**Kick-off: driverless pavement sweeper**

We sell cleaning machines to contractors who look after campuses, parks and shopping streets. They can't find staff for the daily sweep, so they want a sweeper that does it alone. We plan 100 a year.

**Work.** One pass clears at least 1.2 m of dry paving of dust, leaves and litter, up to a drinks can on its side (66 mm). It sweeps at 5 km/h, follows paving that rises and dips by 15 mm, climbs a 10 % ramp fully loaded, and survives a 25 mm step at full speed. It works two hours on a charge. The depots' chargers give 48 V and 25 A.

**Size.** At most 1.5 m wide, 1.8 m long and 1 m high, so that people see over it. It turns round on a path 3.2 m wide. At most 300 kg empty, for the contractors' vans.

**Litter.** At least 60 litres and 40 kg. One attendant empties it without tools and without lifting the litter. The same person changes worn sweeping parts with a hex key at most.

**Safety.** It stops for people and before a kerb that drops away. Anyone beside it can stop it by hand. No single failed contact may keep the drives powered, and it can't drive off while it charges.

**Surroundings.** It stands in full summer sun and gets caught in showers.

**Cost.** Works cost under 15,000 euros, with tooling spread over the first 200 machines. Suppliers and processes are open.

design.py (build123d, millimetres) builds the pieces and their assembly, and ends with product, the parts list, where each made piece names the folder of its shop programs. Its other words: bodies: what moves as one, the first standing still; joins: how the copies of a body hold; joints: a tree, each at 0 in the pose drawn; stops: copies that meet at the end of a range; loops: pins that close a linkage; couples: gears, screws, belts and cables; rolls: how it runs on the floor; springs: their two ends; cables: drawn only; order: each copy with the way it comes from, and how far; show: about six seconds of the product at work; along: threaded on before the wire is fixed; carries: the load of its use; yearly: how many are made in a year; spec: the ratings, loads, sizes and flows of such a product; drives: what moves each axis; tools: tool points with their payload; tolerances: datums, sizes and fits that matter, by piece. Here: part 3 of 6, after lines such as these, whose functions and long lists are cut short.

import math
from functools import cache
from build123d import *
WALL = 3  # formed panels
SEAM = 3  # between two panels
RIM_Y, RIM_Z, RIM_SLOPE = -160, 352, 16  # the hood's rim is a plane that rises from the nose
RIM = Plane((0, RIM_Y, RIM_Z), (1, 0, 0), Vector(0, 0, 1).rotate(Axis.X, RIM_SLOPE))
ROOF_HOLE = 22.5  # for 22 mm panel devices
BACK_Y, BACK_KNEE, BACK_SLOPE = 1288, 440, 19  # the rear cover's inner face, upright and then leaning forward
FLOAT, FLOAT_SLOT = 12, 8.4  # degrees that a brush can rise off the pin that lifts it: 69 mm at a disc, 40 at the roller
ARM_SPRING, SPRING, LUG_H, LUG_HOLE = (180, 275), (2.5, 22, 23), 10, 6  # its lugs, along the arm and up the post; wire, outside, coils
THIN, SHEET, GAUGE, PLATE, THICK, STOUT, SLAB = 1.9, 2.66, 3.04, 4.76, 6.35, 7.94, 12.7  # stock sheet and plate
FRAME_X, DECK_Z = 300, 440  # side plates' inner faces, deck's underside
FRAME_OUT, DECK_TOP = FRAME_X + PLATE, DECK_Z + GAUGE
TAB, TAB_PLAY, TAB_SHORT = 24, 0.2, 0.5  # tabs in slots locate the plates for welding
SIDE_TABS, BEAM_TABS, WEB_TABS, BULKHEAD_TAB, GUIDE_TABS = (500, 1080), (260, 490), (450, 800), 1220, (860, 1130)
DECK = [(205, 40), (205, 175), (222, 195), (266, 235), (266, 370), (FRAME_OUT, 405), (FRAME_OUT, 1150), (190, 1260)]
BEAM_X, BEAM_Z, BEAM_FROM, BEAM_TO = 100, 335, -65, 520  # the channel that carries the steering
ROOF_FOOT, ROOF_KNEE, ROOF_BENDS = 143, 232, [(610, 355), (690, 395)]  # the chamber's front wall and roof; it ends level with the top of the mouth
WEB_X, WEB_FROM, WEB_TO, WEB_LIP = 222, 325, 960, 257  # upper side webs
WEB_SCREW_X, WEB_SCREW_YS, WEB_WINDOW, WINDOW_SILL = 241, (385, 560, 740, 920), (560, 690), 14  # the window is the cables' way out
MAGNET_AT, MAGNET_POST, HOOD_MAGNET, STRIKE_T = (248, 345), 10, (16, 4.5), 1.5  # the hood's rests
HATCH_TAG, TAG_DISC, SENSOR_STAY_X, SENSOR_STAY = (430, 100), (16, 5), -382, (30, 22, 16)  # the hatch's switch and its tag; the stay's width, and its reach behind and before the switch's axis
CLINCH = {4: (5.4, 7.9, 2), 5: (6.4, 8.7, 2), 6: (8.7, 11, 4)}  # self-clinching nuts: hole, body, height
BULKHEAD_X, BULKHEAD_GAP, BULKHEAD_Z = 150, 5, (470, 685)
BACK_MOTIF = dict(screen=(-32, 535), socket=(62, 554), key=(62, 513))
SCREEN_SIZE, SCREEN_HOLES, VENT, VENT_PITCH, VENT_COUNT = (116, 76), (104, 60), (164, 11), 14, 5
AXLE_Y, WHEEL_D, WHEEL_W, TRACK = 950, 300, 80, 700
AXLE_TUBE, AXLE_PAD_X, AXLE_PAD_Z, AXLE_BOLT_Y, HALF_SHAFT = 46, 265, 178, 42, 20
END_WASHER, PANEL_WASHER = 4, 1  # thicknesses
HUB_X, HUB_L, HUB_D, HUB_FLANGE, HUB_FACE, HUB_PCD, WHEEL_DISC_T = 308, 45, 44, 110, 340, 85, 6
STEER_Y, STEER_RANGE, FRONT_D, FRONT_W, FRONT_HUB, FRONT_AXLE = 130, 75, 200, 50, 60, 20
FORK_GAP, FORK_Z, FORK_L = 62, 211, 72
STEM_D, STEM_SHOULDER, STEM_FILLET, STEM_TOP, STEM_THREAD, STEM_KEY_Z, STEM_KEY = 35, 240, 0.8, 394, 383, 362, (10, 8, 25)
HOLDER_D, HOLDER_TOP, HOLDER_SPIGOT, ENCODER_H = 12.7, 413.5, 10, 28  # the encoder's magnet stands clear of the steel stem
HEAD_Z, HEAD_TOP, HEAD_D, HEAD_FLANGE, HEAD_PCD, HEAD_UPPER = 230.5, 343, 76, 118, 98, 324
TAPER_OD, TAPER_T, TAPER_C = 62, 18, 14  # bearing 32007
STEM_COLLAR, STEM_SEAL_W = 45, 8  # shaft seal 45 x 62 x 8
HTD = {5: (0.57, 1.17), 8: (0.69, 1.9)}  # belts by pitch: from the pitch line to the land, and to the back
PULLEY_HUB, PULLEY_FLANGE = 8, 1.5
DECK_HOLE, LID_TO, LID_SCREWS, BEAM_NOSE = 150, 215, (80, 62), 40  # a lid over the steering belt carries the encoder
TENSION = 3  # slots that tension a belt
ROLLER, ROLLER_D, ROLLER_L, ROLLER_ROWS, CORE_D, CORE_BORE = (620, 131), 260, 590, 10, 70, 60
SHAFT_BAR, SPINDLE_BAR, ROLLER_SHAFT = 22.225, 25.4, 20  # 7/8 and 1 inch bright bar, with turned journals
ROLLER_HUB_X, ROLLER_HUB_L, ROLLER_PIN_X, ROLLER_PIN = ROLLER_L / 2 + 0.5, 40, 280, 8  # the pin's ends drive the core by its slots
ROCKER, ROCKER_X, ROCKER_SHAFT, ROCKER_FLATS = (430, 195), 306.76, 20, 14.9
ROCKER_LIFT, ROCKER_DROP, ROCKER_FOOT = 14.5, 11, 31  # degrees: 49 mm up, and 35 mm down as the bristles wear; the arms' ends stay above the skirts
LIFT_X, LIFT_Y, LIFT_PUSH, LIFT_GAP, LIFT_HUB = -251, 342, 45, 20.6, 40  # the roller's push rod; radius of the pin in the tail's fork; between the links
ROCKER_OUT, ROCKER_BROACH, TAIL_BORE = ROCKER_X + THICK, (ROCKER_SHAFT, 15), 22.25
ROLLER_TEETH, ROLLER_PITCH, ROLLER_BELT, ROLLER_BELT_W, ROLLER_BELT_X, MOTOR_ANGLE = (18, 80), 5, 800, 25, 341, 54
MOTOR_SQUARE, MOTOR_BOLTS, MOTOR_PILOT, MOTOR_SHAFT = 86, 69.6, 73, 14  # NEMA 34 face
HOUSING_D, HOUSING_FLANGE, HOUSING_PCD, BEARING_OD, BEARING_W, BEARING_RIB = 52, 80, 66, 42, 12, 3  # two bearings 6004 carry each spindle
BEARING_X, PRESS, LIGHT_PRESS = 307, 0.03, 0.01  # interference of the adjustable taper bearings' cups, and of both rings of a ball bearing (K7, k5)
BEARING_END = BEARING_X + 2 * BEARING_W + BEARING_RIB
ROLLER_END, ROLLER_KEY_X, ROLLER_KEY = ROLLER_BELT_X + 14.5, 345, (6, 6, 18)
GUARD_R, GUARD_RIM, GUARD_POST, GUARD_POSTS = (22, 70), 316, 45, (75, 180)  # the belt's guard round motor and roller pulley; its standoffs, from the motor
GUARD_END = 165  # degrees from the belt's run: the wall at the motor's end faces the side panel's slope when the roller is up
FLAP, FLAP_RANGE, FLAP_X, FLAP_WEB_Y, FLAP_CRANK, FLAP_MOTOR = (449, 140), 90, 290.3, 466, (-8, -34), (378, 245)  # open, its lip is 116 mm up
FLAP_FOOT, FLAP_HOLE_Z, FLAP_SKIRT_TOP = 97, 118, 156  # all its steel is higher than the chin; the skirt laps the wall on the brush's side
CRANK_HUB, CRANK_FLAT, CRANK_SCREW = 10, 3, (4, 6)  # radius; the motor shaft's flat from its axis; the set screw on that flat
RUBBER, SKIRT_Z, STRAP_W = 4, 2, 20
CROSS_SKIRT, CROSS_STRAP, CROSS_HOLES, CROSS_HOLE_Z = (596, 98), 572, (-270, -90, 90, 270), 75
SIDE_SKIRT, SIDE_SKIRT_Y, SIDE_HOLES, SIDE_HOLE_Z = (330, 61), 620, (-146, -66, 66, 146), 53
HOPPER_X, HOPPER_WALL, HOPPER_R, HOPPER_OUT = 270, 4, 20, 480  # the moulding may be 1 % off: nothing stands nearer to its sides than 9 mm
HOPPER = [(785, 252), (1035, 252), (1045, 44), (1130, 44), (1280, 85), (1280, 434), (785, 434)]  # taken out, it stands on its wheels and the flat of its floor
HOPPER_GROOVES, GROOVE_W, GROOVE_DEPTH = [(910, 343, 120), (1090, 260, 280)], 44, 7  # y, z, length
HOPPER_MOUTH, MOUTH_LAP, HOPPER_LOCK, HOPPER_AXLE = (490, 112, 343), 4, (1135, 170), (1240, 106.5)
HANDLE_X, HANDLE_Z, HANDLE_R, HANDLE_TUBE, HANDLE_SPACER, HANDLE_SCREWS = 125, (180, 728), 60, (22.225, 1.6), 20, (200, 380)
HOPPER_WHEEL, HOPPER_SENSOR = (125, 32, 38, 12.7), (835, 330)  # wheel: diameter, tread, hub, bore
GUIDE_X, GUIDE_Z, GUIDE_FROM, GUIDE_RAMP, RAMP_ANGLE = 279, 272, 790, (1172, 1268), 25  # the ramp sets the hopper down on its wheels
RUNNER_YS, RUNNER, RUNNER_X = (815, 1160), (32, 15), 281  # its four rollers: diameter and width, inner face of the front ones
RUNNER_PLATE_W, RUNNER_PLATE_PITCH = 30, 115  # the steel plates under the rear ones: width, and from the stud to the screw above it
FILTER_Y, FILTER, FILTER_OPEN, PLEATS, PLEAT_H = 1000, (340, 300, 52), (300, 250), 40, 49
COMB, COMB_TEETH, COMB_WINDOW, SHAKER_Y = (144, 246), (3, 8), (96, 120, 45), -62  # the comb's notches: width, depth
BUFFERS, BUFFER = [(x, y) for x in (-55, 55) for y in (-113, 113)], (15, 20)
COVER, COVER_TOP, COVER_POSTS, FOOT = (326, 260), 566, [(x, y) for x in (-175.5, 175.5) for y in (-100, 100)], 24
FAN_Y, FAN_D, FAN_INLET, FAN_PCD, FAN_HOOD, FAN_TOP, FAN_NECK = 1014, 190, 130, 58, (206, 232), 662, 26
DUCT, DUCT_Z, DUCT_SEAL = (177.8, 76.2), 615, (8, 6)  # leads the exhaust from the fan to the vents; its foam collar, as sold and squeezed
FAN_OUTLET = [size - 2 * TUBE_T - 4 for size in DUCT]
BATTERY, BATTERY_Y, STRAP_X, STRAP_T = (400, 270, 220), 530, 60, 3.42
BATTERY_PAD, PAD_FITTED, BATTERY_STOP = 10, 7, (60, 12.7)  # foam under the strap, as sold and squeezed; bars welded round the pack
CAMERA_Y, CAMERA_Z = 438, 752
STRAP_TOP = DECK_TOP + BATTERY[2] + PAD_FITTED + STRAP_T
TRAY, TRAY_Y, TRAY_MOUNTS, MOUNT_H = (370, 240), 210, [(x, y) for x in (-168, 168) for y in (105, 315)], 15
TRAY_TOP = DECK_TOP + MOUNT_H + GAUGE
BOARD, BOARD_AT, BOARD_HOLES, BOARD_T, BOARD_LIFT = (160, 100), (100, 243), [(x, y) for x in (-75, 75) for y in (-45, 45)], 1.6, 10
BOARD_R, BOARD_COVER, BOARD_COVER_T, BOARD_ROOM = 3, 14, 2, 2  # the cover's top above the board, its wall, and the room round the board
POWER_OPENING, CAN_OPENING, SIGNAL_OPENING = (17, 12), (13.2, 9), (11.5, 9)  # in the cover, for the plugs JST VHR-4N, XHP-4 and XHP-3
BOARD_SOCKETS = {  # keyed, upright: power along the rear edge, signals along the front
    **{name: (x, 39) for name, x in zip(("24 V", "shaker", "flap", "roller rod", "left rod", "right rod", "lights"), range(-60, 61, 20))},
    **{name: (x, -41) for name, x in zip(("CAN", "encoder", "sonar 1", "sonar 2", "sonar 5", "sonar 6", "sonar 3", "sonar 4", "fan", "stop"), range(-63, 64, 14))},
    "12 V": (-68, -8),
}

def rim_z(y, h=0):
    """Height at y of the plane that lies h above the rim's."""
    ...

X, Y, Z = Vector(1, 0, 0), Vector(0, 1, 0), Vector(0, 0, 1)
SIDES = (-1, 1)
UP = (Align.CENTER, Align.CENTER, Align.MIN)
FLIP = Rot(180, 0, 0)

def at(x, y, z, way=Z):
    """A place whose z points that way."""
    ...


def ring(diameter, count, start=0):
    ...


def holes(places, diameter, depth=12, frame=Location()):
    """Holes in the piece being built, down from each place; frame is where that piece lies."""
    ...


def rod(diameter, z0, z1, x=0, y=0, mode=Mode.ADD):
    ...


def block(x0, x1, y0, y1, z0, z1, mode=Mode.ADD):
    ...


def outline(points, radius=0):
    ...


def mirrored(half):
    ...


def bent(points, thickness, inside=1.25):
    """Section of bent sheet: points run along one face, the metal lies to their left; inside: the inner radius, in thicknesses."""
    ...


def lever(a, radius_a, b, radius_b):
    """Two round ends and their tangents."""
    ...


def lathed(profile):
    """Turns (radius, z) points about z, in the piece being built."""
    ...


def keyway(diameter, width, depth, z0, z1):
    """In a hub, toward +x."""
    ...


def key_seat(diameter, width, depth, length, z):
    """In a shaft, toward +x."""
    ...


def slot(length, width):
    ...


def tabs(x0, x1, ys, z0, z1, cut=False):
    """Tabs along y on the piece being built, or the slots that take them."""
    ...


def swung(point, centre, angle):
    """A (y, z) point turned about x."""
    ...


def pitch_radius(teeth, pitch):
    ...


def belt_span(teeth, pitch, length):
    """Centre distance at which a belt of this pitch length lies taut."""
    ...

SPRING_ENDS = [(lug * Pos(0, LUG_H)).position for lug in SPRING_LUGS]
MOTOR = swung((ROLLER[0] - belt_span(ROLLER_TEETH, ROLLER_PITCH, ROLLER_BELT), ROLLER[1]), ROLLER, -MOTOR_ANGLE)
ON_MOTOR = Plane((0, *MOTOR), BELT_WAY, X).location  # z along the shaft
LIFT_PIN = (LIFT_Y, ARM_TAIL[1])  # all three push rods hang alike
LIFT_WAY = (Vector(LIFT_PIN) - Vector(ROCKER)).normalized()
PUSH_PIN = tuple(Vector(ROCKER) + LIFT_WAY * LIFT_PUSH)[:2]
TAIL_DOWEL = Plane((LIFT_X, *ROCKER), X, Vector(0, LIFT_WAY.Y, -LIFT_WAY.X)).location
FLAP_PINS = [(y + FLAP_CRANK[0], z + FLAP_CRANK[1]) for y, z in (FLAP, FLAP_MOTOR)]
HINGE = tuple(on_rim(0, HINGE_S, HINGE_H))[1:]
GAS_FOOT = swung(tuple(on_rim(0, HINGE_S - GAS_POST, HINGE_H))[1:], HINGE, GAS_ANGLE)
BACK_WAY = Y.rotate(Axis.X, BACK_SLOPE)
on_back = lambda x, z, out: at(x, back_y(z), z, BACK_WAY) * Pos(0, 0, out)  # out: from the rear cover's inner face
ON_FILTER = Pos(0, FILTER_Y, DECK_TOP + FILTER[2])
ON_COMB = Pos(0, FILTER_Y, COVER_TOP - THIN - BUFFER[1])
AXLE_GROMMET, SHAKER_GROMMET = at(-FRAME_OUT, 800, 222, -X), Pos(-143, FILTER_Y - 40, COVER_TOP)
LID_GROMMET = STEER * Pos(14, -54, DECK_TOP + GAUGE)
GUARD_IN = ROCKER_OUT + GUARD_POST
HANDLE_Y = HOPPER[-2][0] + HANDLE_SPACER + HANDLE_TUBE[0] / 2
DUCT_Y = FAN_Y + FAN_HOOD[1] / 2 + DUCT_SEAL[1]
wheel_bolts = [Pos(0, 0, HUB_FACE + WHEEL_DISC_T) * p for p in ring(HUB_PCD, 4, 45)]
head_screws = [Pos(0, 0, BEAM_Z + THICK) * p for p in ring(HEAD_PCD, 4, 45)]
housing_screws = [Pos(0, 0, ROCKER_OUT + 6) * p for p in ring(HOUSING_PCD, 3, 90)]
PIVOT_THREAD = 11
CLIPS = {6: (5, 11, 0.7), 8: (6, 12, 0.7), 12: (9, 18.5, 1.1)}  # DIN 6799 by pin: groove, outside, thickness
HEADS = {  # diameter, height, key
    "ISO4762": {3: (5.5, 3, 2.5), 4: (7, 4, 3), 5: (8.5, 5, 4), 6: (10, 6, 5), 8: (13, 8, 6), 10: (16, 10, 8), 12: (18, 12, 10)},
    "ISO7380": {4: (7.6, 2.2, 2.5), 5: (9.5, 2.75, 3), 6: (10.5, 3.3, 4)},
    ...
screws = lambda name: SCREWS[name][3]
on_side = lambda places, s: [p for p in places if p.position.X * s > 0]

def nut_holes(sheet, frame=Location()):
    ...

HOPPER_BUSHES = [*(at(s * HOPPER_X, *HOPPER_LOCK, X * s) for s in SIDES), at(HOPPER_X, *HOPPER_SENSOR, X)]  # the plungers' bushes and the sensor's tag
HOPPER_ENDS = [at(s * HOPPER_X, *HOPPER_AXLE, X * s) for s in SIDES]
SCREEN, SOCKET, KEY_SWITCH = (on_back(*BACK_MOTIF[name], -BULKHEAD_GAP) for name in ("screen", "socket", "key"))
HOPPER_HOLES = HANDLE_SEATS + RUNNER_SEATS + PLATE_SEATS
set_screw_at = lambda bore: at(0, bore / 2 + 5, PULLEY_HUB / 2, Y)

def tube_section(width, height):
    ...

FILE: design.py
def hopper_guide(side):
    """The hopper's rollers run on it, and down its ramp until wheels and foot are on the ground."""
    start, end = GUIDE_RAMP
    with BuildPart() as guide:
        with BuildSketch(Plane.YZ.offset(side * GUIDE_X)):
            add(bent([(end, GUIDE_Z - (end - start) * math.tan(math.radians(RAMP_ANGLE))), (start, GUIDE_Z), (GUIDE_FROM, GUIDE_Z)], PLATE))
        extrude(amount=side * (FRAME_X - GUIDE_X))
        tabs(side * FRAME_X, side * (FRAME_OUT - TAB_SHORT), GUIDE_TABS, GUIDE_Z - PLATE, GUIDE_Z)
    return guide.part


def make_hopper_guide_left():
    return hopper_guide(-1)


def make_hopper_guide_right():
    return hopper_guide(1)


def upper_web(side):
    """Stands on the deck; its lip follows the rim and carries a side panel."""
    top, low = -SEAM - WALL, lambda y: rim_z(y, -36)
    corners = [(side * WEB_LIP, top), (side * WEB_X, top), (side * WEB_X, -260)]
    with BuildPart() as web:
        with BuildSketch(Plane(RIM.origin, X, -RIM.y_dir)):
            add(bent(corners if side > 0 else corners[::-1], GAUGE))
        extrude(amount=-1400)
        first, last = (Vector(y, rim_z(y, top)) for y in (WEB_FROM, WEB_TO))
        square = Vector(0, 1).rotate(Axis.Z, RIM_SLOPE)
        foot = lambda p: (p.X + (p.Y - DECK_TOP) * math.tan(math.radians(RIM_SLOPE)), DECK_TOP)
        with BuildSketch(Plane.YZ):
            add(outline([foot(first), foot(last), tuple(last + square)[:2], tuple(first + square)[:2]]))
            add(outline([*((y, DECK_TOP + WINDOW_SILL) for y in WEB_WINDOW), *((y, low(y)) for y in WEB_WINDOW[::-1])], 12), mode=Mode.SUBTRACT)
            add(outline([(870, DECK_TOP + 24), (960, DECK_TOP + 24), (930, low(930)), (870, low(870))], 12), mode=Mode.SUBTRACT)
        extrude(amount=FRAME_X, both=True, mode=Mode.INTERSECT)
        tabs(side * WEB_X, side * (WEB_X + GAUGE), WEB_TABS, DECK_Z + TAB_SHORT, DECK_TOP)
        nut_holes("Right web" if side > 0 else "Left web")
    return web.part


def make_upper_web_left():
    return upper_web(-1)


def make_upper_web_right():
    return upper_web(1)


def make_bulkhead():
    """Carries screen, socket, key switch and vents; its cheeks rise to the hood's hinges."""
    face = Plane(on_back(0, BULKHEAD_Z[0], -BULKHEAD_GAP))
    along = (BULKHEAD_Z[1] - BULKHEAD_Z[0]) / math.cos(math.radians(BACK_SLOPE))
    point = lambda up, inward: tuple(face.origin + Z.rotate(Axis.X, BACK_SLOPE) * up - BACK_WAY * inward)[1:]
    bend = 2.25 * GAUGE
    with BuildPart() as bulkhead:
        with BuildSketch(Plane(face.origin, X, Z.rotate(Axis.X, BACK_SLOPE))):
            add(bent([(BULKHEAD_X, -20), (BULKHEAD_X, 0), (-BULKHEAD_X, 0), (-BULKHEAD_X, -20)], GAUGE))
        extrude(amount=along)
        with BuildSketch(Plane.YZ.offset(BULKHEAD_X - GAUGE), Plane.YZ.offset(-BULKHEAD_X)):
            add(outline([point(0, bend), point(along, bend), (HINGE[0] - 14, HINGE[1] - 38), (HINGE[0] + 9, HINGE[1] - 6), (HINGE[0] - 9, HINGE[1] - 2), (HINGE[0] - 20, HINGE[1] - 20),
                         (GAS_FOOT[0] - 14, GAS_FOOT[1] + 12), (GAS_FOOT[0] - 14, GAS_FOOT[1] - 20), (1172, 590), (1190, DECK_TOP), (1252, DECK_TOP), point(0, bend + 8)]))
            with Locations(HINGE):
                Circle(11)
                Circle(4.1, mode=Mode.SUBTRACT)
            with Locations(GAS_FOOT):
                Circle(3.1, mode=Mode.SUBTRACT)
        extrude(amount=GAUGE)
        for s in SIDES:
            tabs(s * (BULKHEAD_X - GAUGE), s * BULKHEAD_X, [BULKHEAD_TAB], DECK_Z + TAB_SHORT, DECK_TOP)
        middle = DUCT_Z + (BULKHEAD_GAP + GAUGE) * BACK_WAY.Z
        for k in range(VENT_COUNT):
            extrude(on_back(0, middle + VENT_PITCH * (k - (VENT_COUNT - 1) / 2), 0) * slot(*VENT), amount=-12, mode=Mode.SUBTRACT)
        holes([SOCKET], 24.3)
        holes([KEY_SWITCH], ROOF_HOLE)
        holes([on_back(*BACK_MOTIF["screen"], 0)], 20)
        holes(screws("Screen screw"), 4.5, 5)
        nut_holes("Bulkhead")
    return bulkhead.part


def make_exhaust_duct():
    """Mitred to the bulkhead; the fan's air leaves by it and stays away from the electrics."""
    with BuildPart() as duct:
        extrude(Plane((0, DUCT_Y, DUCT_Z), -X, Y) * tube_section(*DUCT), amount=BACK_Y - DUCT_Y)
        split(bisect_by=Plane(on_back(0, DUCT_Z, -BULKHEAD_GAP - GAUGE)), keep=Keep.BOTTOM)
    return duct.part


# ---------------------------------------------------------------- running gear, all
def make_wheel_hub():
    r, d, flange, end = HALF_SHAFT / 2, HUB_D / 2, HUB_FLANGE / 2, HUB_X + HUB_L
    with BuildPart() as hub:
        lathed([(r + 0.5, HUB_X), (d - 1, HUB_X), (d, HUB_X + 1), (d, HUB_FACE - 10), (flange, HUB_FACE - 10), (flange, HUB_FACE), (d, HUB_FACE),
                (d, end - 1), (d - 1, end), (r + 0.5, end), (r, end - 0.5), (r, HUB_X + 0.5)])
        keyway(HALF_SHAFT, 6, 2.8, HUB_X, end)
        holes(wheel_bolts, 8, 20)
    return hub.part


def make_fork_crown():
    with BuildPart() as crown:
        with BuildSketch(Plane.XY.offset(FORK_Z)):
            Rectangle(FORK_GAP, FORK_L)
            Circle(STEM_D / 2 + 0.1, mode=Mode.SUBTRACT)
        extrude(amount=SLAB)
    return crown.part


def make_fork_blade():
    with BuildPart() as blade:
        with BuildSketch(Plane.YZ):
            add(outline(mirrored([(26, FRONT_D / 2), (FORK_L / 2, FORK_Z - 20), (FORK_L / 2, FORK_Z + SLAB + 5)])))
            with Locations((0, FRONT_D / 2)):
                Circle(26)
                Circle(6.25, mode=Mode.SUBTRACT)
        extrude(amount=THICK)
    return blade.part


def make_stem():
    """Welded into the fork's crown; M35 x 1.5 at the top."""
    r, lip, collar = STEM_D / 2, STEM_COLLAR / 2, FORK_Z + SLAB
    with BuildPart() as stem:
        lathed([(0, FORK_Z - 5), (r - 1, FORK_Z - 5), (r, FORK_Z - 4), (r, collar), (lip, collar), (lip, STEM_SHOULDER - 1.2), (lip - 0.6, STEM_SHOULDER), (r, STEM_SHOULDER),
                (r, STEM_THREAD - 4), (r - 1.3, STEM_THREAD - 4), (r - 1.3, STEM_THREAD),
                (r, STEM_THREAD), (r, STEM_TOP - 1.2), (r - 1.2, STEM_TOP), (0, STEM_TOP)])
        fillet(stem.edges().filter_by(GeomType.CIRCLE).filter_by_position(Axis.Z, STEM_SHOULDER - 0.1, STEM_SHOULDER + 0.1).sort_by(SortBy.RADIUS)[0], STEM_FILLET)
        holes([Pos(0, 0, STEM_TOP)], 6.1, HOLDER_SPIGOT + 1)
        key_seat(STEM_D, STEM_KEY[0], 5, STEM_KEY[2], STEM_KEY_Z)
    return stem.part


def make_magnet_holder():
    """Aluminium, so that the field reaches the encoder; the magnet is magnetised across its diameter."""
    r, foot = HOLDER_D / 2, STEM_TOP - HOLDER_SPIGOT
    with BuildPart() as holder:
        lathed([(0, foot), (2.5, foot), (3, foot + 0.5), (3, STEM_TOP), (r, STEM_TOP), (r, HOLDER_TOP), (0, HOLDER_TOP)])
        holes([Pos(0, 0, HOLDER_TOP)], 6.1, 3)
    return holder.part


def make_steering_head():
    d, flange, seat, bore = HEAD_D / 2, HEAD_FLANGE / 2, (TAPER_OD - PRESS) / 2, TAPER_OD / 2 - 2.5
    lower = STEM_SHOULDER + TAPER_T
    with BuildPart() as head:
        lathed([(seat + 0.5, HEAD_Z), (d - 1, HEAD_Z), (d, HEAD_Z + 1), (d, BEAM_Z - 10), (flange, BEAM_Z - 10), (flange, BEAM_Z), (d, BEAM_Z), (d, HEAD_TOP - 1), (d - 1, HEAD_TOP),
                (seat + 0.5, HEAD_TOP), (seat, HEAD_TOP - 0.5), (seat, HEAD_UPPER), (bore, HEAD_UPPER), (bore, lower), (seat, lower), (seat, HEAD_Z + 0.5)])
        holes(head_screws, 8, 20)
    return head.part


def make_steering_lid():
    """Covers the deck's hole and the beam's open nose, and carries the encoder."""
    front, knee = BEAM_FROM - 4, DECK[0][1] - 4
    with BuildPart() as lid:
        with BuildSketch(Plane.YZ):
            add(bent([(front, BEAM_Z + 8), (front, BEAM_Z + BEAM_NOSE + GAUGE), (knee, DECK_TOP), (LID_TO, DECK_TOP)], GAUGE))
        extrude(amount=BEAM_X, both=True)
        block(-57, 57, front - GAUGE - 1, front + 1, BEAM_Z, BEAM_Z + 30, Mode.SUBTRACT)  # round the lidar's bracket
        holes(screws("Encoder screw"), 4.5)
        holes(screws("Lid screw"), 5.5)
        holes([LID_GROMMET], 24)
    return lid.part


# ---------------------------------------------------------------- roller, flap and skirts, all
def rocker_arm(side):
    """The right arm carries the motor; the left one comes off for a change of the roller. Both are broached to the shaft's flats."""
    with BuildPart() as arm:
        with BuildSketch(Plane.YZ.offset(ROCKER_X if side > 0 else -ROCKER_OUT)):
            add(lever(ROCKER, 26, ROLLER, HOUSING_FLANGE / 2 + 2))
            with Locations(Pos(*ROLLER) * Rot(0, 0, ROCKER_DROP) * Pos(0, -ROCKER_FOOT)):
                Rectangle(2 * HOUSING_FLANGE, HOUSING_FLANGE, align=(Align.CENTER, Align.MAX), mode=Mode.SUBTRACT)
            if side > 0:
                add(lever(ROCKER, 25, MOTOR, 60))
                add(lever(MOTOR, 30, ROLLER, 20))
                with Locations(Pos(*MOTOR) * Rot(0, 0, -MOTOR_ANGLE)):  # slots tension the belt
                    SlotCenterToCenter(TENSION, MOTOR_PILOT + 0.4, mode=Mode.SUBTRACT)
                with Locations(*[Pos(p.position.Y, p.position.Z) * Rot(0, 0, -MOTOR_ANGLE) for p in screws("Motor screw")]):
                    SlotCenterToCenter(TENSION, 6.6, mode=Mode.SUBTRACT)
            with Locations(ROLLER):
                Circle(HOUSING_D / 2 + 0.15, mode=Mode.SUBTRACT)
            with Locations(ROCKER):
                Rectangle(*ROCKER_BROACH, mode=Mode.SUBTRACT)
        extrude(amount=THICK)
        holes(on_side(screws("Housing screw"), side), 6, 14)
        if side > 0:
            holes(screws("Guard screw"), 5, GUARD_POST + 10)
    return arm.part


def make_rocker_arm_left():
    return rocker_arm(-1)


def make_rocker_arm_right():
    return rocker_arm(1)


def make_rocker_tail():
    """Pinned to the shaft. The pin lifts the roller by the fork's lower finger; at work the roller lies on the ground by its weight."""
    ends = [[swung(tuple(Vector(ROCKER) + LIFT_WAY * radius)[:2], ROCKER, -angle) for radius in (LIFT_PUSH, 2 * LIFT_PUSH)] for angle in (0, FLOAT)]
    with BuildPart() as tail:
        with BuildSketch(Plane.YZ.offset(LIFT_X)):
            add(lever(ROCKER, LIFT_HUB / 2, swung(PUSH_PIN, ROCKER, -FLOAT / 2), LIFT_HUB / 2))
            for near, far in ends:
                add(lever(near, FLOAT_SLOT / 2, far, FLOAT_SLOT / 2), mode=Mode.SUBTRACT)
            add(lever(ends[0][0], FLOAT_SLOT / 2, ends[1][0], FLOAT_SLOT / 2), mode=Mode.SUBTRACT)
            add(outline(ends[0] + ends[1][::-1]), mode=Mode.SUBTRACT)
            with Locations(ROCKER):
                Circle(TAIL_BORE / 2, mode=Mode.SUBTRACT)
        extrude(amount=SLAB / 2, both=True)
        holes([TAIL_DOWEL * Pos(0, 0, LIFT_HUB)], 6, 2 * LIFT_HUB)
    return tail.part


def make_roller_link():
    """Two of them swing loose on the rocker's shaft, one on each side of the push rod's eye."""
    with BuildPart() as link:
        with BuildSketch():
            add(lever(ROCKER, LIFT_HUB / 2, LIFT_PIN, 11))
            with Locations(ROCKER):
                Circle(SHAFT_BAR / 2 + 0.15, mode=Mode.SUBTRACT)
            with Locations(LIFT_PIN, PUSH_PIN):
                Circle(4.1, mode=Mode.SUBTRACT)
        extrude(amount=GAUGE / 2, both=True)
    return link.part


def make_belt_guard():
    """A tray with five walls round the roller's belt; x runs from the motor to the roller."""
    (small, large), span, bend = GUARD_R, math.dist(MOTOR, ROLLER), 2.25 * THIN
    side = 90 + math.degrees(math.asin((large - small) / span))
    walls = [(angle, large + span * math.cos(math.radians(angle))) for angle in (-side, -side / 3, side / 3, side)] + [(GUARD_END, small)]  # each wall's direction and distance
    with BuildPart() as guard:
        corners = []
        for (a, one), (b, other) in zip(walls[-1:] + walls, walls):
            u, v = (X.rotate(Axis.Z, angle) for angle in (a, b))
            corners.append((v.cross(Z) * (one - bend - 3) - u.cross(Z) * (other - bend - 3)) / u.cross(v).Z)
        extrude(Pos(0, 0, GUARD_IN) * outline([(p.X, p.Y) for p in corners]), amount=THIN)
        for (angle, distance), start, end in zip(walls, corners, corners[1:] + corners):
            out = X.rotate(Axis.Z, angle)
            section = bent([(bend + 3, GUARD_RIM), (bend + 3, GUARD_IN + THIN), (0, GUARD_IN + THIN)], THIN)
            extrude(Plane(start, out, out.cross(Z)) * section, amount=-(end - start).length)
        holes([Pos(span, 0, GUARD_IN + THIN)], 29)
        holes(screws("Guard screw"), 5.5, frame=ON_MOTOR)
    return guard.part

def make_rocker_shaft():
    r, end = ROCKER_SHAFT / 2 - 0.02, ROCKER_OUT - 0.3
    half = [(SHAFT_BAR / 2, FRAME_X - 9), (r, FRAME_X - 7), (r, end - 0.5), (r - 0.5, end), (0, end)]
    with BuildPart() as shaft:
        lathed(half + [(radius, -z) for radius, z in half[::-1]])
        for s in SIDES:
            holes([at(0, 0, s * end, Z * s)], 8, 20)
            holes([at(0, 0, s * end, Z * s)], 6.8, 25)
            with Locations(*[(0, k * (ROCKER_FLATS / 2 + 5), s * (ROCKER_X + 5)) for k in SIDES]):
                Box(30, 10, 10, mode=Mode.SUBTRACT)
        holes([TAIL_DOWEL * Pos(0, 0, LIFT_HUB)], 6, 2 * LIFT_HUB, at(0, *ROCKER, X))
    return shaft.part


def make_bearing_housing():
    """A bearing is pressed against the rib from each end."""
    d, flange, seat, start, end = HOUSING_D / 2, HOUSING_FLANGE / 2, (BEARING_OD - LIGHT_PRESS) / 2, BEARING_X, BEARING_END
    with BuildPart() as housing:
        lathed([(seat + 0.5, start), (d - 0.5, start), (d, start + 0.5), (d, ROCKER_OUT), (flange, ROCKER_OUT), (flange, ROCKER_OUT + 6), (d, ROCKER_OUT + 6), (d, end - 0.5), (d - 0.5, end),
                (seat + 0.5, end), (seat, end - 0.5), (seat, end - BEARING_W), (seat - 2, end - BEARING_W), (seat - 2, start + BEARING_W), (seat, start + BEARING_W), (seat, start + 0.5)])
        holes(housing_screws, 6.6, 7)
    return housing.part


def spindle(end):
    """The end screw draws its square shoulder against the inner rings."""
    r, bar, start = (ROLLER_SHAFT + LIGHT_PRESS) / 2, SPINDLE_BAR / 2, ROLLER_HUB_X - ROLLER_HUB_L
    with BuildPart() as shaft:
        lathed([(0, start), (bar - 0.5, start), (bar, start + 0.5), (bar, BEARING_X), (r, BEARING_X), (r, end - 0.5), (r - 0.5, end), (0, end)])
        holes([Pos(0, 0, end)], 8, 20)
        holes([Pos(0, 0, end)], 6.8, 25)
        holes([at(0, -bar, ROLLER_PIN_X, -Y)], ROLLER_PIN, SPINDLE_BAR + 1)
    return shaft.part


def make_roller_shaft():
    with BuildPart() as shaft:
        add(spindle(ROLLER_END))
        key_seat(ROLLER_SHAFT, ROLLER_KEY[0], 3.5, ROLLER_KEY[2], ROLLER_KEY_X)
    return shaft.part


def make_idler_shaft():
    return spindle(BEARING_END - 0.3)


def make_roller_hub():
    """Pinned to its spindle; the roller's core slides on to it."""
    r, plug, end = SPINDLE_BAR / 2 + 0.05, CORE_BORE / 2 - 0.1, ROLLER_HUB_X
    with BuildPart() as hub:
        lathed([(r + 0.5, end - ROLLER_HUB_L), (plug - 3, end - ROLLER_HUB_L), (plug, end - ROLLER_HUB_L + 8), (plug, end), (CORE_D / 2 + 2, end), (CORE_D / 2 + 2, end + 3),
                (r + 0.5, end + 3), (r, end + 2.5), (r, end - ROLLER_HUB_L + 0.5)])
        holes([at(0, -plug, ROLLER_PIN_X, -Y)], ROLLER_PIN, CORE_BORE + 1)
    return hub.part


def make_flap_carrier():
    """Hinges by its two ears; the left one takes the link. Its web lies in the plane of the chamber's wall."""
    out, back, front, top = FLAP_X + SHEET, FLAP_WEB_Y + SHEET, FLAP_PINS[0][0] - 10, FLAP[1] + 11
    with BuildPart() as carrier:
        with BuildSketch(Plane.XY.offset(FLAP_FOOT)):
            add(bent([(out, front), (out, back), (-out, back), (-out, front)], SHEET))
        extrude(amount=top - FLAP_FOOT)
        with BuildSketch(Plane.YZ):
            add(outline([(FLAP[0] + 6, top), (FLAP[0] + 11, FLAP[1] + 6), (FLAP[0] + 11, ROOF_FOOT - 2), (back, ROOF_FOOT - 2), (back, top)]))
            add(outline([(front, top - 12), (front + 12, top), (front, top)]))
        extrude(amount=FRAME_X, both=True, mode=Mode.SUBTRACT)
        holes([at(out, *FLAP, X)], 8.2, 600)
        holes([at(-FLAP_X, *FLAP_PINS[0], X)], 6.2)
        nut_holes("Flap carrier")
    return carrier.part


def make_flap_crank():
    """Its bore takes the shaft's flat, and a set screw on the flat holds it."""
    with BuildPart() as crank:
        with BuildSketch():
            add(lever((0, 0), CRANK_HUB, FLAP_CRANK, 9))
            add(d_shape(8.1, 7.1), mode=Mode.SUBTRACT)
            with Locations(FLAP_CRANK):
                Circle(3.1, mode=Mode.SUBTRACT)
        extrude(amount=THICK)
        holes([at(CRANK_HUB, 0, THICK / 2, X)], CRANK_SCREW[0], CRANK_HUB)
    return crank.part


def d_shape(diameter, across):
    with BuildSketch() as shape:
        Circle(diameter / 2)
        with Locations((across, 0)):
            Rectangle(diameter, diameter, mode=Mode.SUBTRACT)
    return shape.sketch


def make_flap_link():
    with BuildPart() as link:
        with BuildSketch():
            add(lever(FLAP_PINS[0], 9, FLAP_PINS[1], 9))
            with Locations(*FLAP_PINS):
                Circle(3.1, mode=Mode.SUBTRACT)
        extrude(amount=SHEET)
    return link.part


def strip(length, bottom, height, thickness, xs, hole_z):
    """A flat strip with a row of screw holes; y points up."""
    with BuildPart() as piece:
        with BuildSketch():
            with Locations((0, bottom + height / 2)):
                RectangleRounded(length, height, 3)
            with Locations(*[(x, hole_z) for x in xs]):
                Circle(2.75, mode=Mode.SUBTRACT)
        extrude(amount=thickness)
    return piece.part


def make_cross_skirt():
    return strip(CROSS_SKIRT[0], SKIRT_Z, CROSS_SKIRT[1], RUBBER, CROSS_HOLES, CROSS_HOLE_Z)


def make_flap_skirt():
    return strip(CROSS_SKIRT[0], SKIRT_Z, FLAP_SKIRT_TOP - SKIRT_Z, RUBBER, CROSS_HOLES, FLAP_HOLE_Z)


def make_cross_strap():
    return strip(CROSS_STRAP, -STRAP_W / 2, STRAP_W, SHEET, CROSS_HOLES, 0)


def make_side_skirt():
    return strip(SIDE_SKIRT[0], SKIRT_Z, SIDE_SKIRT[1], RUBBER, SIDE_HOLES, SIDE_HOLE_Z)


def make_side_strap():
    return strip(SIDE_SKIRT[0], SIDE_HOLE_Z - STRAP_W / 2, STRAP_W, SHEET, SIDE_HOLES, SIDE_HOLE_Z)


# ---------------------------------------------------------------- hopper, filter and fan, all
def hopper_body(inset):
    with BuildPart() as body:
        with BuildSketch(Plane.YZ) as side:
            add(outline(HOPPER))
            if inset:
                offset(amount=-inset, kind=Kind.INTERSECTION)
            step = side.vertices().sort_by_distance((*HOPPER[1], 0))[0]
            fillet([v for v in side.vertices() if (Vector(v) - Vector(step)).length > 1], HOPPER_R - inset)
            fillet(side.vertices().sort_by_distance(step)[0], 8 + inset)
        extrude(amount=HOPPER_X - inset, both=True)
        fillet(body.faces().filter_by(Axis.X).edges(), 12 - inset)
        grow = 2 * inset * math.tan(math.radians(22.5))
        for s in SIDES:  # grooves stiffen the sides
            for y, z, length in HOPPER_GROOVES:
                extrude(Plane((s * (HOPPER_X - inset), y, z), Z, X * -s) * slot(length + grow, GROOVE_W + grow), amount=GROOVE_DEPTH, taper=45, mode=Mode.SUBTRACT)
        floors = body.faces().filter_by(Axis.X).filter_by(lambda f: abs(f.center().X) < HOPPER_X - inset - 1)
        fillet(floors.edges(), 4 + inset)
    return body.part


def make_hopper():
    with BuildPart() as hopper:
        add(hopper_body(0))
        add(hopper_body(HOPPER_WALL), mode=Mode.SUBTRACT)
        with BuildSketch(Plane.XZ.offset(-HOPPER[0][0])):
            with Locations((0, HOPPER_MOUTH[2])):
                RectangleRounded(*HOPPER_MOUTH[:2], 20)
        extrude(amount=-10, mode=Mode.SUBTRACT)
        with BuildSketch(Plane.XY.offset(HOPPER[-1][1])):
            with Locations((0, FILTER_Y)):
                RectangleRounded(*FILTER_OPEN, 20)
        extrude(amount=-10, mode=Mode.SUBTRACT)
        holes(HOPPER_HOLES, 8.5, 8)
        holes(HOPPER_ENDS, 12.8)
        holes(HOPPER_BUSHES, 16.5, 8)
    return hopper.part


def make_runner_plate():
    """Holds a rear roller's stud square to the hopper's wall, under the litter's weight."""
    ends = [(0, 0), (RUNNER_PLATE_PITCH, 0)]
    with BuildPart() as plate:
        with BuildSketch():
            with Locations((RUNNER_PLATE_PITCH / 2, 0)):
                SlotCenterToCenter(RUNNER_PLATE_PITCH, RUNNER_PLATE_W)
            with Locations(*ends):
                Circle(4.25, mode=Mode.SUBTRACT)
        extrude(amount=PLATE)
    return plate.part


def make_hopper_axle():
    with BuildPart() as axle:
        rod(HOPPER_WHEEL[3], -HOPPER_X - HOPPER_WHEEL[2] - 6, HOPPER_X + HOPPER_WHEEL[2] + 6)
    return axle.part


def make_hopper_handle():
    """Tall enough to tip the hopper on to its wheels and walk it away."""
    (foot, top), (outside, wall) = HANDLE_Z, HANDLE_TUBE
    with BuildPart() as handle:
        with BuildLine():
            FilletPolyline([(-HANDLE_X, HANDLE_Y, foot), (-HANDLE_X, HANDLE_Y, top), (HANDLE_X, HANDLE_Y, top), (HANDLE_X, HANDLE_Y, foot)], radius=HANDLE_R)
        with BuildSketch(Plane((-HANDLE_X, HANDLE_Y, foot))):
            Circle(outside / 2)
            Circle(outside / 2 - wall, mode=Mode.SUBTRACT)
        sweep()
        holes(screws("Handle screw"), 8.5, outside + 1)
    return handle.part


def make_shaker_frame():
    """A comb that hangs from the cover on rubber buffers; each pleat's crest lies in a notch of its two flanges."""
    (width, length), (notch, deep), crest = COMB, COMB_TEETH, DECK_TOP + PLEAT_H - ON_COMB.position.Z
    with BuildPart() as frame:
        with BuildSketch(Plane.XZ):
            add(bent([(width / 2, crest - deep), (width / 2, 0), (-width / 2, 0), (-width / 2, crest - deep)], GAUGE))
        extrude(amount=length / 2, both=True)
        with Locations((0, 0, crest - deep)), GridLocations(0, FILTER_OPEN[1] / PLEATS, 1, PLEATS):
            Box(width, notch, deep + 0.2, align=UP, mode=Mode.SUBTRACT)
        rounded_block(*COMB_WINDOW[:2], 12, -GAUGE, 0, 0, COMB_WINDOW[2], Mode.SUBTRACT)
        holes(screws("Shaker frame screw"), 4.5, frame=ON_COMB)
        nut_holes("Shaker frame", ON_COMB)
    return frame.part


def hat(width, top, foot_z, thickness):
    """Section of a cover with a foot on each side."""
    w, foot = width / 2, foot_z + thickness
    return bent([(w + FOOT, foot), (w, foot), (w, top), (-w, top), (-w, foot), (-w - FOOT, foot)], thickness)


def open_box(width, length, foot, top):
    """In the piece being built: four walls that meet at the corners, which get a bead of sealant; the side walls have feet."""
    bend = 2.25 * THIN + 1
    extrude(Plane.XZ * hat(width, top, foot, THIN), amount=length / 2 - bend, both=True)
    extrude(Plane.YZ * bent([(length / 2, foot), (length / 2, top), (-length / 2, top), (-length / 2, foot)], THIN), amount=width / 2 - bend, both=True)
    for s in SIDES:
        with Locations((0, s * (length - THIN) / 2, foot)):
            Box(width - 2 * THIN - 0.6, THIN, top - foot - bend, align=UP)
        with Locations((s * (width - THIN) / 2, 0, foot + bend)):
            Box(THIN, length - 2 * THIN, top - foot - 2 * bend, align=UP)


def make_filter_cover():
    """Holds the filter down by its rim. Four thumb screws free it; it lifts out with fan and shaker, up and then forward."""
    frame = Pos(0, FILTER_Y, 0)
    with BuildPart() as cover:
        open_box(*COVER, ON_FILTER.position.Z, COVER_TOP)
        holes([Pos(0, FAN_Y, COVER_TOP)], FAN_INLET, 4, frame)
        holes([SHAKER_GROMMET], 24, 4, frame)
        holes(screws("Filter cover screw"), 5.5, 4, frame)
        holes(screws("Buffer screw"), 4.5, 4, frame)
        nut_holes("Filter cover", frame)
    return cover.part


def make_fan_hood():
    """Carries the fan, and blows into the duct."""
    frame = Pos(0, FAN_Y, 0)
    with BuildPart() as hood:
        open_box(*FAN_HOOD, COVER_TOP, FAN_TOP)
        with BuildSketch(Plane.XZ.offset(-FAN_HOOD[1] / 2)):
            with Locations((0, DUCT_Z)):
                RectangleRounded(*FAN_OUTLET, 6)
        extrude(amount=THIN, mode=Mode.SUBTRACT)
        holes(screws("Fan screw") + screws("Fan hood screw"), 4.5, 4, frame)
        holes([Pos(0, FAN_Y, FAN_TOP)], 16, 4, frame)
    return hood.part


# ---------------------------------------------------------------- carriers of the electrics, all
def make_battery_strap():
    with BuildPart() as strap:
        with BuildSketch(Plane.YZ):
            add(hat(BATTERY[1] + 2 * STRAP_T + 3, STRAP_TOP, DECK_TOP, STRAP_T))
        extrude(amount=STRAP_X, both=True)
        holes(screws("Strap screw"), 6.6, 4, Pos(0, BATTERY_Y, 0))
        nut_holes("Battery strap", Pos(0, BATTERY_Y, 0))
    return strap.part


def make_camera_bracket():
    with BuildPart() as bracket:
        with BuildSketch(Plane.YZ):
            add(bent([(CAMERA_Y, CAMERA_Z + 16), (CAMERA_Y, STRAP_TOP), (CAMERA_Y + 34, STRAP_TOP)], GAUGE))
        extrude(amount=24, both=True)
        holes(screws("Camera bracket screw"), 5.5, 4)
        holes(screws("Camera screw"), 4.5, 4)
    return bracket.part


def make_tray():
    with BuildPart() as tray:
        with BuildSketch(Plane.XY.offset(TRAY_TOP - GAUGE)):
            with Locations((0, TRAY_Y)):
                RectangleRounded(*TRAY, 10)
        extrude(amount=GAUGE)
        holes(screws("Tray screw"), 6.6)
        holes(screws("Board screw"), 3, 30)
        nut_holes("Tray")
    return tray.part


def make_controller_board():
    with BuildPart() as board:
        with BuildSketch():
            RectangleRounded(*BOARD, BOARD_R)
            with Locations(*BOARD_HOLES):
                Circle(1.6, mode=Mode.SUBTRACT)
        extrude(amount=BOARD_T)
    return board.part


def make_board_cover():
    """Held by the board's screws and bedded on the tray in silicone; each sealed plug fills its opening."""
    inside, foot, top = [size + 2 * BOARD_ROOM for size in BOARD], 0.3 - BOARD_LIFT - BOARD_T, BOARD_COVER
    with BuildPart() as cover:
        rounded_block(*(size + 2 * BOARD_COVER_T for size in inside), BOARD_R + BOARD_COVER_T, foot, top)
        rounded_block(*inside, BOARD_R, foot, top - BOARD_COVER_T, mode=Mode.SUBTRACT)
        for x, y in BOARD_HOLES:
            rod(6.4, 0, top, x, y)
            rod(3.4, 0, top, x, y, Mode.SUBTRACT)
        for name, (x, y) in BOARD_SOCKETS.items():
            opening = POWER_OPENING if y > 0 else CAN_OPENING if name == "CAN" else SIGNAL_OPENING
            rounded_block(*opening, 1.5, top - BOARD_COVER_T, top, x, y, Mode.SUBTRACT)
    return cover.part


# ---------------------------------------------------------------- bought: fasteners and small parts
def hexagon(across, z0, z1, mode=Mode.ADD):
    with BuildSketch() as shape:
        RegularPolygon(across / 2, 6, major_radius=False)
    extrude(Pos(0, 0, z0) * shape.sketch, amount=z1 - z0, mode=mode)


def rounded_block(length, width, radius, z0, z1, x=0, y=0, mode=Mode.ADD):
    with BuildSketch() as shape:
        RectangleRounded(length, width, radius)
    extrude(Pos(x, y, z0) * shape.sketch, amount=z1 - z0, mode=mode)


@cache
def make_screw(standard, d, length):
    head, high, key = HEADS[standard][d]
    r, tip = d / 2, min(0.12 * d, 0.6)
    point = [(0.4, -length), (r, 0.8 * d - length)] if standard == "TAPPING" else [(r - tip, -length), (r, tip - length)]
    with BuildPart() as screw:
        if standard.startswith("DIN"):  # turned by hand
            grip = high - (4 if standard == "DIN464" else 12)
            lathed([(0, -length), *point, (r, 0), (key / 2, 0), (key / 2, grip), (head / 2, grip), (head / 2, high), (0, high)])
            count, flute = (30, 0.5) if standard == "DIN464" else (7, 5)
            with Locations((0, 0, grip)), PolarLocations(head / 2 + flute / 5, count):
                Cylinder(flute, high - grip, align=UP, mode=Mode.SUBTRACT)
            return screw.part
        lathed([(0, -length), *point, (r, 0), (head / 2, 0), (head / 2, high), (0, high)])
        rim = screw.edges().group_by(Axis.Z)[-1].filter_by(GeomType.CIRCLE)
        if standard == "ISO4762":
            chamfer(rim, 0.1 * d)
        else:
            fillet(rim, 0.8 * high if standard == "ISO7380" else 2)
        hexagon(key, 0.45 * high, high, Mode.SUBTRACT)
    return screw.part


@cache
def make_sleeve(bore, outside, length):
    """A washer or a spacer."""
    with BuildPart() as sleeve:
        rod(outside, 0, length)
        rod(bore, 0, length, mode=Mode.SUBTRACT)
    return sleeve.part


@cache
def make_nut(d, across, height):
    with BuildPart() as nut:
        hexagon(across, 0, height)
        rod(d, 0, height, mode=Mode.SUBTRACT)
    return nut.part


@cache
def make_lock_nut(d, across, height, crown):
    """ISO 7040."""
    with BuildPart() as nut:
        hexagon(across, 0, height)
        lathed([(0, height), (0.47 * across, height), (0.4 * across, crown), (0, crown)])
        rod(d, 0, crown, mode=Mode.SUBTRACT)
    return nut.part


@cache
def make_clinch_nut(d):
    hole, body, height = CLINCH[d]
    with BuildPart() as nut:
        lathed([(d / 2, -0.9), (hole / 2, -0.9), (hole / 2, 0), (body / 2, 0), (body / 2, height), (d / 2, height)])
    return nut.part


def make_stem_seal():
    r, outside = STEM_COLLAR / 2, TAPER_OD / 2
    with BuildPart() as seal:
        lathed([(r, 0), (outside, 0), (outside, STEM_SEAL_W), (outside - 2, STEM_SEAL_W), (outside - 2, 2), (r + 3, 2), (r + 3, 6), (r + 1, 6), (r, 5), (r + 1, 2)])
    return seal.part


def make_bearing_ring(inner):
    """6004; the balls are one band on the inner ring, and run in the outer ring's groove"""
    middle, play = BEARING_W / 2, 0.03 * (not inner)
    with BuildPart() as race:
        add(make_sleeve(*((ROLLER_SHAFT, 28.6) if inner else (29.2, BEARING_OD)), BEARING_W))
        chamfer(race.edges().filter_by(GeomType.CIRCLE), 0.4)
        band = outline([(r + play, middle + z + math.copysign(play, z)) for r, z in ((14, -3), (17, -3), (18.5, -1.5), (18.5, 1.5), (17, 3), (14, 3))])
        revolve(Plane.XZ * band, Axis.Z, mode=Mode.ADD if inner else Mode.SUBTRACT)
    return race.part


def make_slotted_nut():
    """KM7."""
    with BuildPart() as nut:
        lathed([(STEM_D / 2, 0), (22, 0), (26, 2), (26, 8), (STEM_D / 2, 8)])
        with Locations(*ring(52, 4)):
            Box(4, 5, 20, mode=Mode.SUBTRACT)
    return nut.part


def make_dowel(d, length, bore=0):
    """With a bore it is a coiled spring pin, drawn as fitted."""
    with BuildPart() as dowel:
        rod(d, 0, length)
        chamfer(dowel.edges().filter_by(GeomType.CIRCLE), d / 10)
        if bore:
            rod(bore, 0, length, mode=Mode.SUBTRACT)
    return dowel.part


def make_diamond_pin(d, shank, head_d, head):
    """Its head is relieved along x, toward the round dowel."""
    with BuildPart() as pin:
        with BuildSketch():
            Circle(head_d / 2)
            add(outline([(0.32 * d, 0), (0, 0.8 * d), (-0.32 * d, 0), (0, -0.8 * d)]), mode=Mode.INTERSECT)
        extrude(amount=head)
        rod(d, -shank, 0)
        add(Pos(0, 0, -shank) * make_dowel(d, shank + head), mode=Mode.INTERSECT)
    return pin.part


def make_arm_spring():
    """As fitted; z runs from the middle of one lug's hole to the other's."""
    (wire, outside, coils), length = SPRING, (SPRING_ENDS[1] - SPRING_ENDS[0]).length
    r = (outside - wire) / 2
    eye = (LUG_HOLE - wire) / 2 - 0.2 + r
    start = eye + r + wire / 2
    hook = [Vector(r, 0, 0).rotate(Axis.Y, angle) + Z * eye for angle in range(210, -1, -30)] + [Vector(0.95 * r, 0.2 * r, eye + 0.55 * r), Vector(0.65 * r, 0.75 * r, start - wire / 2)]
    coil = [Vector(0, r, start + (length - 2 * start) * k / (8 * coils + 4)).rotate(Axis.Z, 45 * k) for k in range(8 * coils + 5)]
    with BuildPart() as spring:
        with BuildLine():
            path = Spline(hook + coil + [Vector(p.X, -p.Y, length - p.Z) for p in hook[::-1]])
        with BuildSketch(Plane(path @ 0, z_dir=path % 0)):
            Circle(wire / 2)
        sweep()
    return spring.part


def make_set_screw(d, length):
    with BuildPart() as screw:
        rod(d, -length, 0)
        hexagon(d / 2, -2.5, 0, Mode.SUBTRACT)
    return screw.part


@cache
def make_shoulder_screw(shoulder):
    with BuildPart() as screw:
        lathed([(0, -PIVOT_THREAD), (2.4, -PIVOT_THREAD), (3, 0.6 - PIVOT_THREAD), (3, -2.6), (2.3, -2.6), (2.3, 0), (4, 0), (4, shoulder), (6.5, shoulder), (6.5, shoulder + 5.5), (0, shoulder + 5.5)])
        hexagon(4, shoulder + 2.2, shoulder + 5.5, Mode.SUBTRACT)
    return screw.part


@cache
def make_pin(d, grip):
    groove, _, thick = CLIPS[d]
    r, past = d / 2 - 0.02, grip + thick + 0.05
    end = past + d / 4
    with BuildPart() as pin:
        lathed([(0, -end), (r - 0.5, -end), (r, 0.5 - end), (r, -past), (groove / 2, -past), (groove / 2, -grip), (r, -grip), (r, 0), (d / 2 + 2.5, 0), (d / 2 + 2.5, d / 4), (0, d / 4)])
    return pin.part


@cache
def make_clip(d):
    groove, outside, thick = CLIPS[d]
    with BuildPart() as clip:
        add(make_sleeve(groove, outside, thick))
        block(0, outside, -0.41 * groove, 0.41 * groove, 0, thick, Mode.SUBTRACT)
    return clip.part


def make_key(width, height, length):
    with BuildPart() as key:
        extrude(slot(length, width), amount=height)
    return key.part


def make_bush(bore, outside, length, flange):
    wall = (outside - bore) / 2
    with BuildPart() as bush:
        lathed([(bore / 2, wall - length), (outside / 2, wall - length), (outside / 2, 0), (flange / 2, 0), (flange / 2, wall), (bore / 2, wall)])
    return bush.part


def make_insert(d, length):
    with BuildPart() as insert:
        rod(d + 1, -length, 0)
        rod(d, -length, 0, mode=Mode.SUBTRACT)
    return insert.part


def make_standoff(d, across, length, stud):
    with BuildPart() as standoff:
        hexagon(across, 0, length)
        rod(d, -stud, 0)
        rod(d, max(length - 2 * d, 3), length, mode=Mode.SUBTRACT)
    return standoff.part


def make_tray_mount():
    with BuildPart() as mount:
        rod(20, 0, MOUNT_H)
        rod(6, -10, 0)
        rod(6, MOUNT_H - 8, MOUNT_H, mode=Mode.SUBTRACT)
    return mount.part


def make_buffer():
    with BuildPart() as buffer:
        rod(BUFFER[0], 0, BUFFER[1])
        holes([Pos(0, 0, BUFFER[1]), FLIP], 4, 6)
    return buffer.part


def make_terminal_boot():
    with BuildPart() as boot:
        lathed([(9.8, 0), (12, 0), (12, 17), (9.5, 21), (8, 21), (9.8, 16)])
    return boot.part


def make_hood_magnet():
    with BuildPart() as magnet:
        rod(HOOD_MAGNET[0], 0, HOOD_MAGNET[1])
        rod(6, -6, 0)
    return magnet.part


def make_hatch_tag():
    with BuildPart() as tag:
        rod(TAG_DISC[0], 0, TAG_DISC[1])
    return tag.part


def make_hood_strike():
    with BuildPart() as strike:
        rod(HOOD_MAGNET[0], 0, STRIKE_T)
    return strike.part


def make_battery_pad():
    with BuildPart() as pad:
        block(-STRAP_X, STRAP_X, -10, 10, -BATTERY_PAD, 0)
    return pad.part


def make_edge_trim():
    """Pushed onto the sill of a web's window."""
    half = (WEB_WINDOW[1] - WEB_WINDOW[0]) / 2 - 12
    with BuildPart() as trim:
        block(-GAUGE / 2 - 1.5, GAUGE / 2 + 1.5, -half, half, -8, 1.5)
        block(0.2 - GAUGE / 2, GAUGE / 2 - 0.2, -half, half, -8, 0, Mode.SUBTRACT)
    return trim.part


def make_grommet(panel, bore=18):
    with BuildPart() as grommet:
        lathed([(bore / 2, 2), (14.5, 2), (14.5, 0), (12, 0), (12, -panel), (13.2, -panel), (12, -panel - 2), (bore / 2, -panel - 2)])
    return grommet.part


def make_magnet():
    with BuildPart() as magnet:
        rod(6, 0, 3)
    return magnet.part


# ---------------------------------------------------------------- bought: bearings, belts and wheels
def make_taper_cup():
    with BuildPart() as cup:
        lathed([(25.5, 0), (TAPER_OD / 2 - 0.7, 0), (TAPER_OD / 2, 0.7), (TAPER_OD / 2, TAPER_C), (28.9, TAPER_C)])
    return cup.part


def make_taper_cone():
    """Inner ring, with the rollers as one band."""
    r = STEM_D / 2
    with BuildPart() as cone:
        lathed([(r, 0), (21.5, 0), (21.5, 2.5), (26.07, 2.5), (28.86, TAPER_C), (24, TAPER_C + 1), (24, TAPER_T), (r + 1, TAPER_T), (r, TAPER_T - 1)])
    return cone.part


def toothed(teeth, pitch, start=0):
    tip = pitch_radius(teeth, pitch) - HTD[pitch][0]
    with BuildSketch() as rim:
        Circle(tip)
        with PolarLocations(tip, teeth, start * 360 / teeth):
            Polygon(*[(x * pitch, y * pitch) for x, y in ((0.06, -0.35), (0.06, 0.35), (-0.432, 0.2), (-0.432, -0.2))], align=None, mode=Mode.SUBTRACT)
    return rim.sketch


def make_pinion_pulley(teeth, pitch, belt, bore, key):
    """Flanged, with a keyway and a set screw; key: the keyway's width and depth."""
    start, flange = PULLEY_HUB + PULLEY_FLANGE, 2 * pitch_radius(teeth, pitch) + 5
    end = start + belt + 2
    with BuildPart() as pulley:
        extrude(Pos(0, 0, start) * toothed(teeth, pitch), amount=end - start)
        rod(bore + 10, 0, PULLEY_HUB)
        rod(flange, PULLEY_HUB, start)
        rod(flange, end, end + PULLEY_FLANGE)
        rod(bore, 0, end + PULLEY_FLANGE, mode=Mode.SUBTRACT)
        keyway(bore, *key, 0, end + PULLEY_FLANGE)
        holes([set_screw_at(bore)], 5, 7)
    return pulley.part


def make_wheel_pulley(teeth, pitch, middle, belt, hub, z0, z1, bore, key, start=0):
    """Webbed; key: the keyway's width and depth."""
    low, high, rim = middle - belt / 2 - 1, middle + belt / 2 + 1, pitch_radius(teeth, pitch) - 9
    with BuildPart() as pulley:
        extrude(Pos(0, 0, low) * toothed(teeth, pitch, start), amount=high - low)
        for a, b in ((low, middle - 4), (middle + 4, high)):
            rod(2 * rim, a, b, mode=Mode.SUBTRACT)
        rod(hub, z0, z1)
        rod(bore, z0, z1, mode=Mode.SUBTRACT)
        keyway(bore, *key, z0, z1)
    return pulley.part


def make_belt(teeth, pitch, length, width):
    """The small pulley is at the origin, the large one along x."""
    (r1, r2), span, (land, back) = (pitch_radius(count, pitch) for count in teeth), belt_span(teeth, pitch, length), HTD[pitch]
    lean = math.asin((r2 - r1) / span)
    wrap, run = r1 * (math.pi / 2 - lean), span * math.cos(lean)

    def point(s, depth):
        side, s = (1, s) if s <= length / 2 else (-1, length - s)
        way, s = side * math.copysign(1, s), abs(s)
        turn = min(s, wrap) / r1 + max(s - wrap - run, 0) / r2
        centre, radius = (span, r2) if s > wrap + run else (0, r1)
        along = s - wrap if wrap < s <= wrap + run else 0
        return (centre - (radius - depth) * math.cos(turn) + along * math.sin(turn), way * ((radius - depth) * math.sin(turn) + along * math.cos(turn)))

    tooth = [(u * pitch, land + depth * pitch) for u, depth in ((-0.29, 0), (-0.16, 0.38), (0.16, 0.38), (0.29, 0))]
    with BuildPart() as belt:
        with BuildSketch(Plane.XY.offset(-width / 2)):
            add(lever((0, 0), r1 + back, (span, 0), r2 + back))
            add(outline([point(s + u, depth) for s in range(0, length, pitch) for u, depth in tooth]), mode=Mode.SUBTRACT)
        extrude(amount=width)
    return belt.part


def tyre_seat(diameter):
    return round(0.38 * diameter)


def make_tyre(diameter, width, grooves=()):
    with BuildPart() as tyre:
        with BuildSketch(Plane.XZ) as section:
            add(outline([(tyre_seat(diameter), -width / 2), (diameter / 2, -width / 2), (diameter / 2, width / 2), (tyre_seat(diameter), width / 2)]))
            fillet(section.vertices().group_by(Axis.X)[-1], width / 6)
            for z in grooves:
                with Locations((diameter / 2, z)):
                    Rectangle(8, 4, mode=Mode.SUBTRACT)
        revolve(axis=Axis.Z)
    return tyre.part


def make_wheel_centre(diameter, width, hub, bore):
    seat, boss, web = tyre_seat(diameter), bore + 2, diameter / 50
    half = [(bore / 2 + 0.05, hub / 2), (boss, hub / 2), (boss, web), (seat - web, web), (seat - web, width / 2), (seat, width / 2)]
    with BuildPart() as centre:
        lathed(half + [(r, -z) for r, z in half[::-1]])
    return centre.part


def make_rear_rim():
    seat, z0, z1, disc = tyre_seat(WHEEL_D), (TRACK - WHEEL_W) / 2, (TRACK + WHEEL_W) / 2, HUB_FACE + WHEEL_DISC_T
    with BuildPart() as rim:
        lathed([(HUB_D / 2 + 0.15, HUB_FACE), (seat - 3, HUB_FACE), (seat - 3, z0), (seat, z0), (seat, z1), (seat - 3, z1), (seat - 3, disc), (HUB_D / 2 + 0.15, disc)])
        holes(wheel_bolts, 9)
        holes([Pos(0, 0, disc) * p for p in ring(164, 8)], 32)
    return rim.part


def make_axle_cap():
    with BuildPart() as cap:
        rod(23, 0, 8.5)
        fillet(cap.edges().group_by(Axis.Z)[-1], 4)
        rod(HOPPER_WHEEL[3] - 0.08, 0, 6.5, mode=Mode.SUBTRACT)
    return cap.part


def make_tube_plug():
    outside, wall = HANDLE_TUBE
    with BuildPart() as plug:
        rod(outside, -4, 0)
        fillet(plug.edges().group_by(Axis.Z)[0], 2)
        rod(outside - 2 * wall + 0.08, 0, 12)  # its ribs are drawn as one tight shank
    return plug.part


def make_runner_stud():
    """The collar stands on a washer or a plate; z = 0 lies a washer's thickness under it."""
    seat = RUNNER_X - HOPPER_X
    with BuildPart() as stud:
        rod(8, END_WASHER - 24, END_WASHER)
        hexagon(13, END_WASHER, seat - 0.2)
        rod(10, seat - 0.2, seat + RUNNER[1] - 2.8)
        rod(14, seat + RUNNER[1] - 2.8, seat + RUNNER[1] - 0.8)
    return stud.part
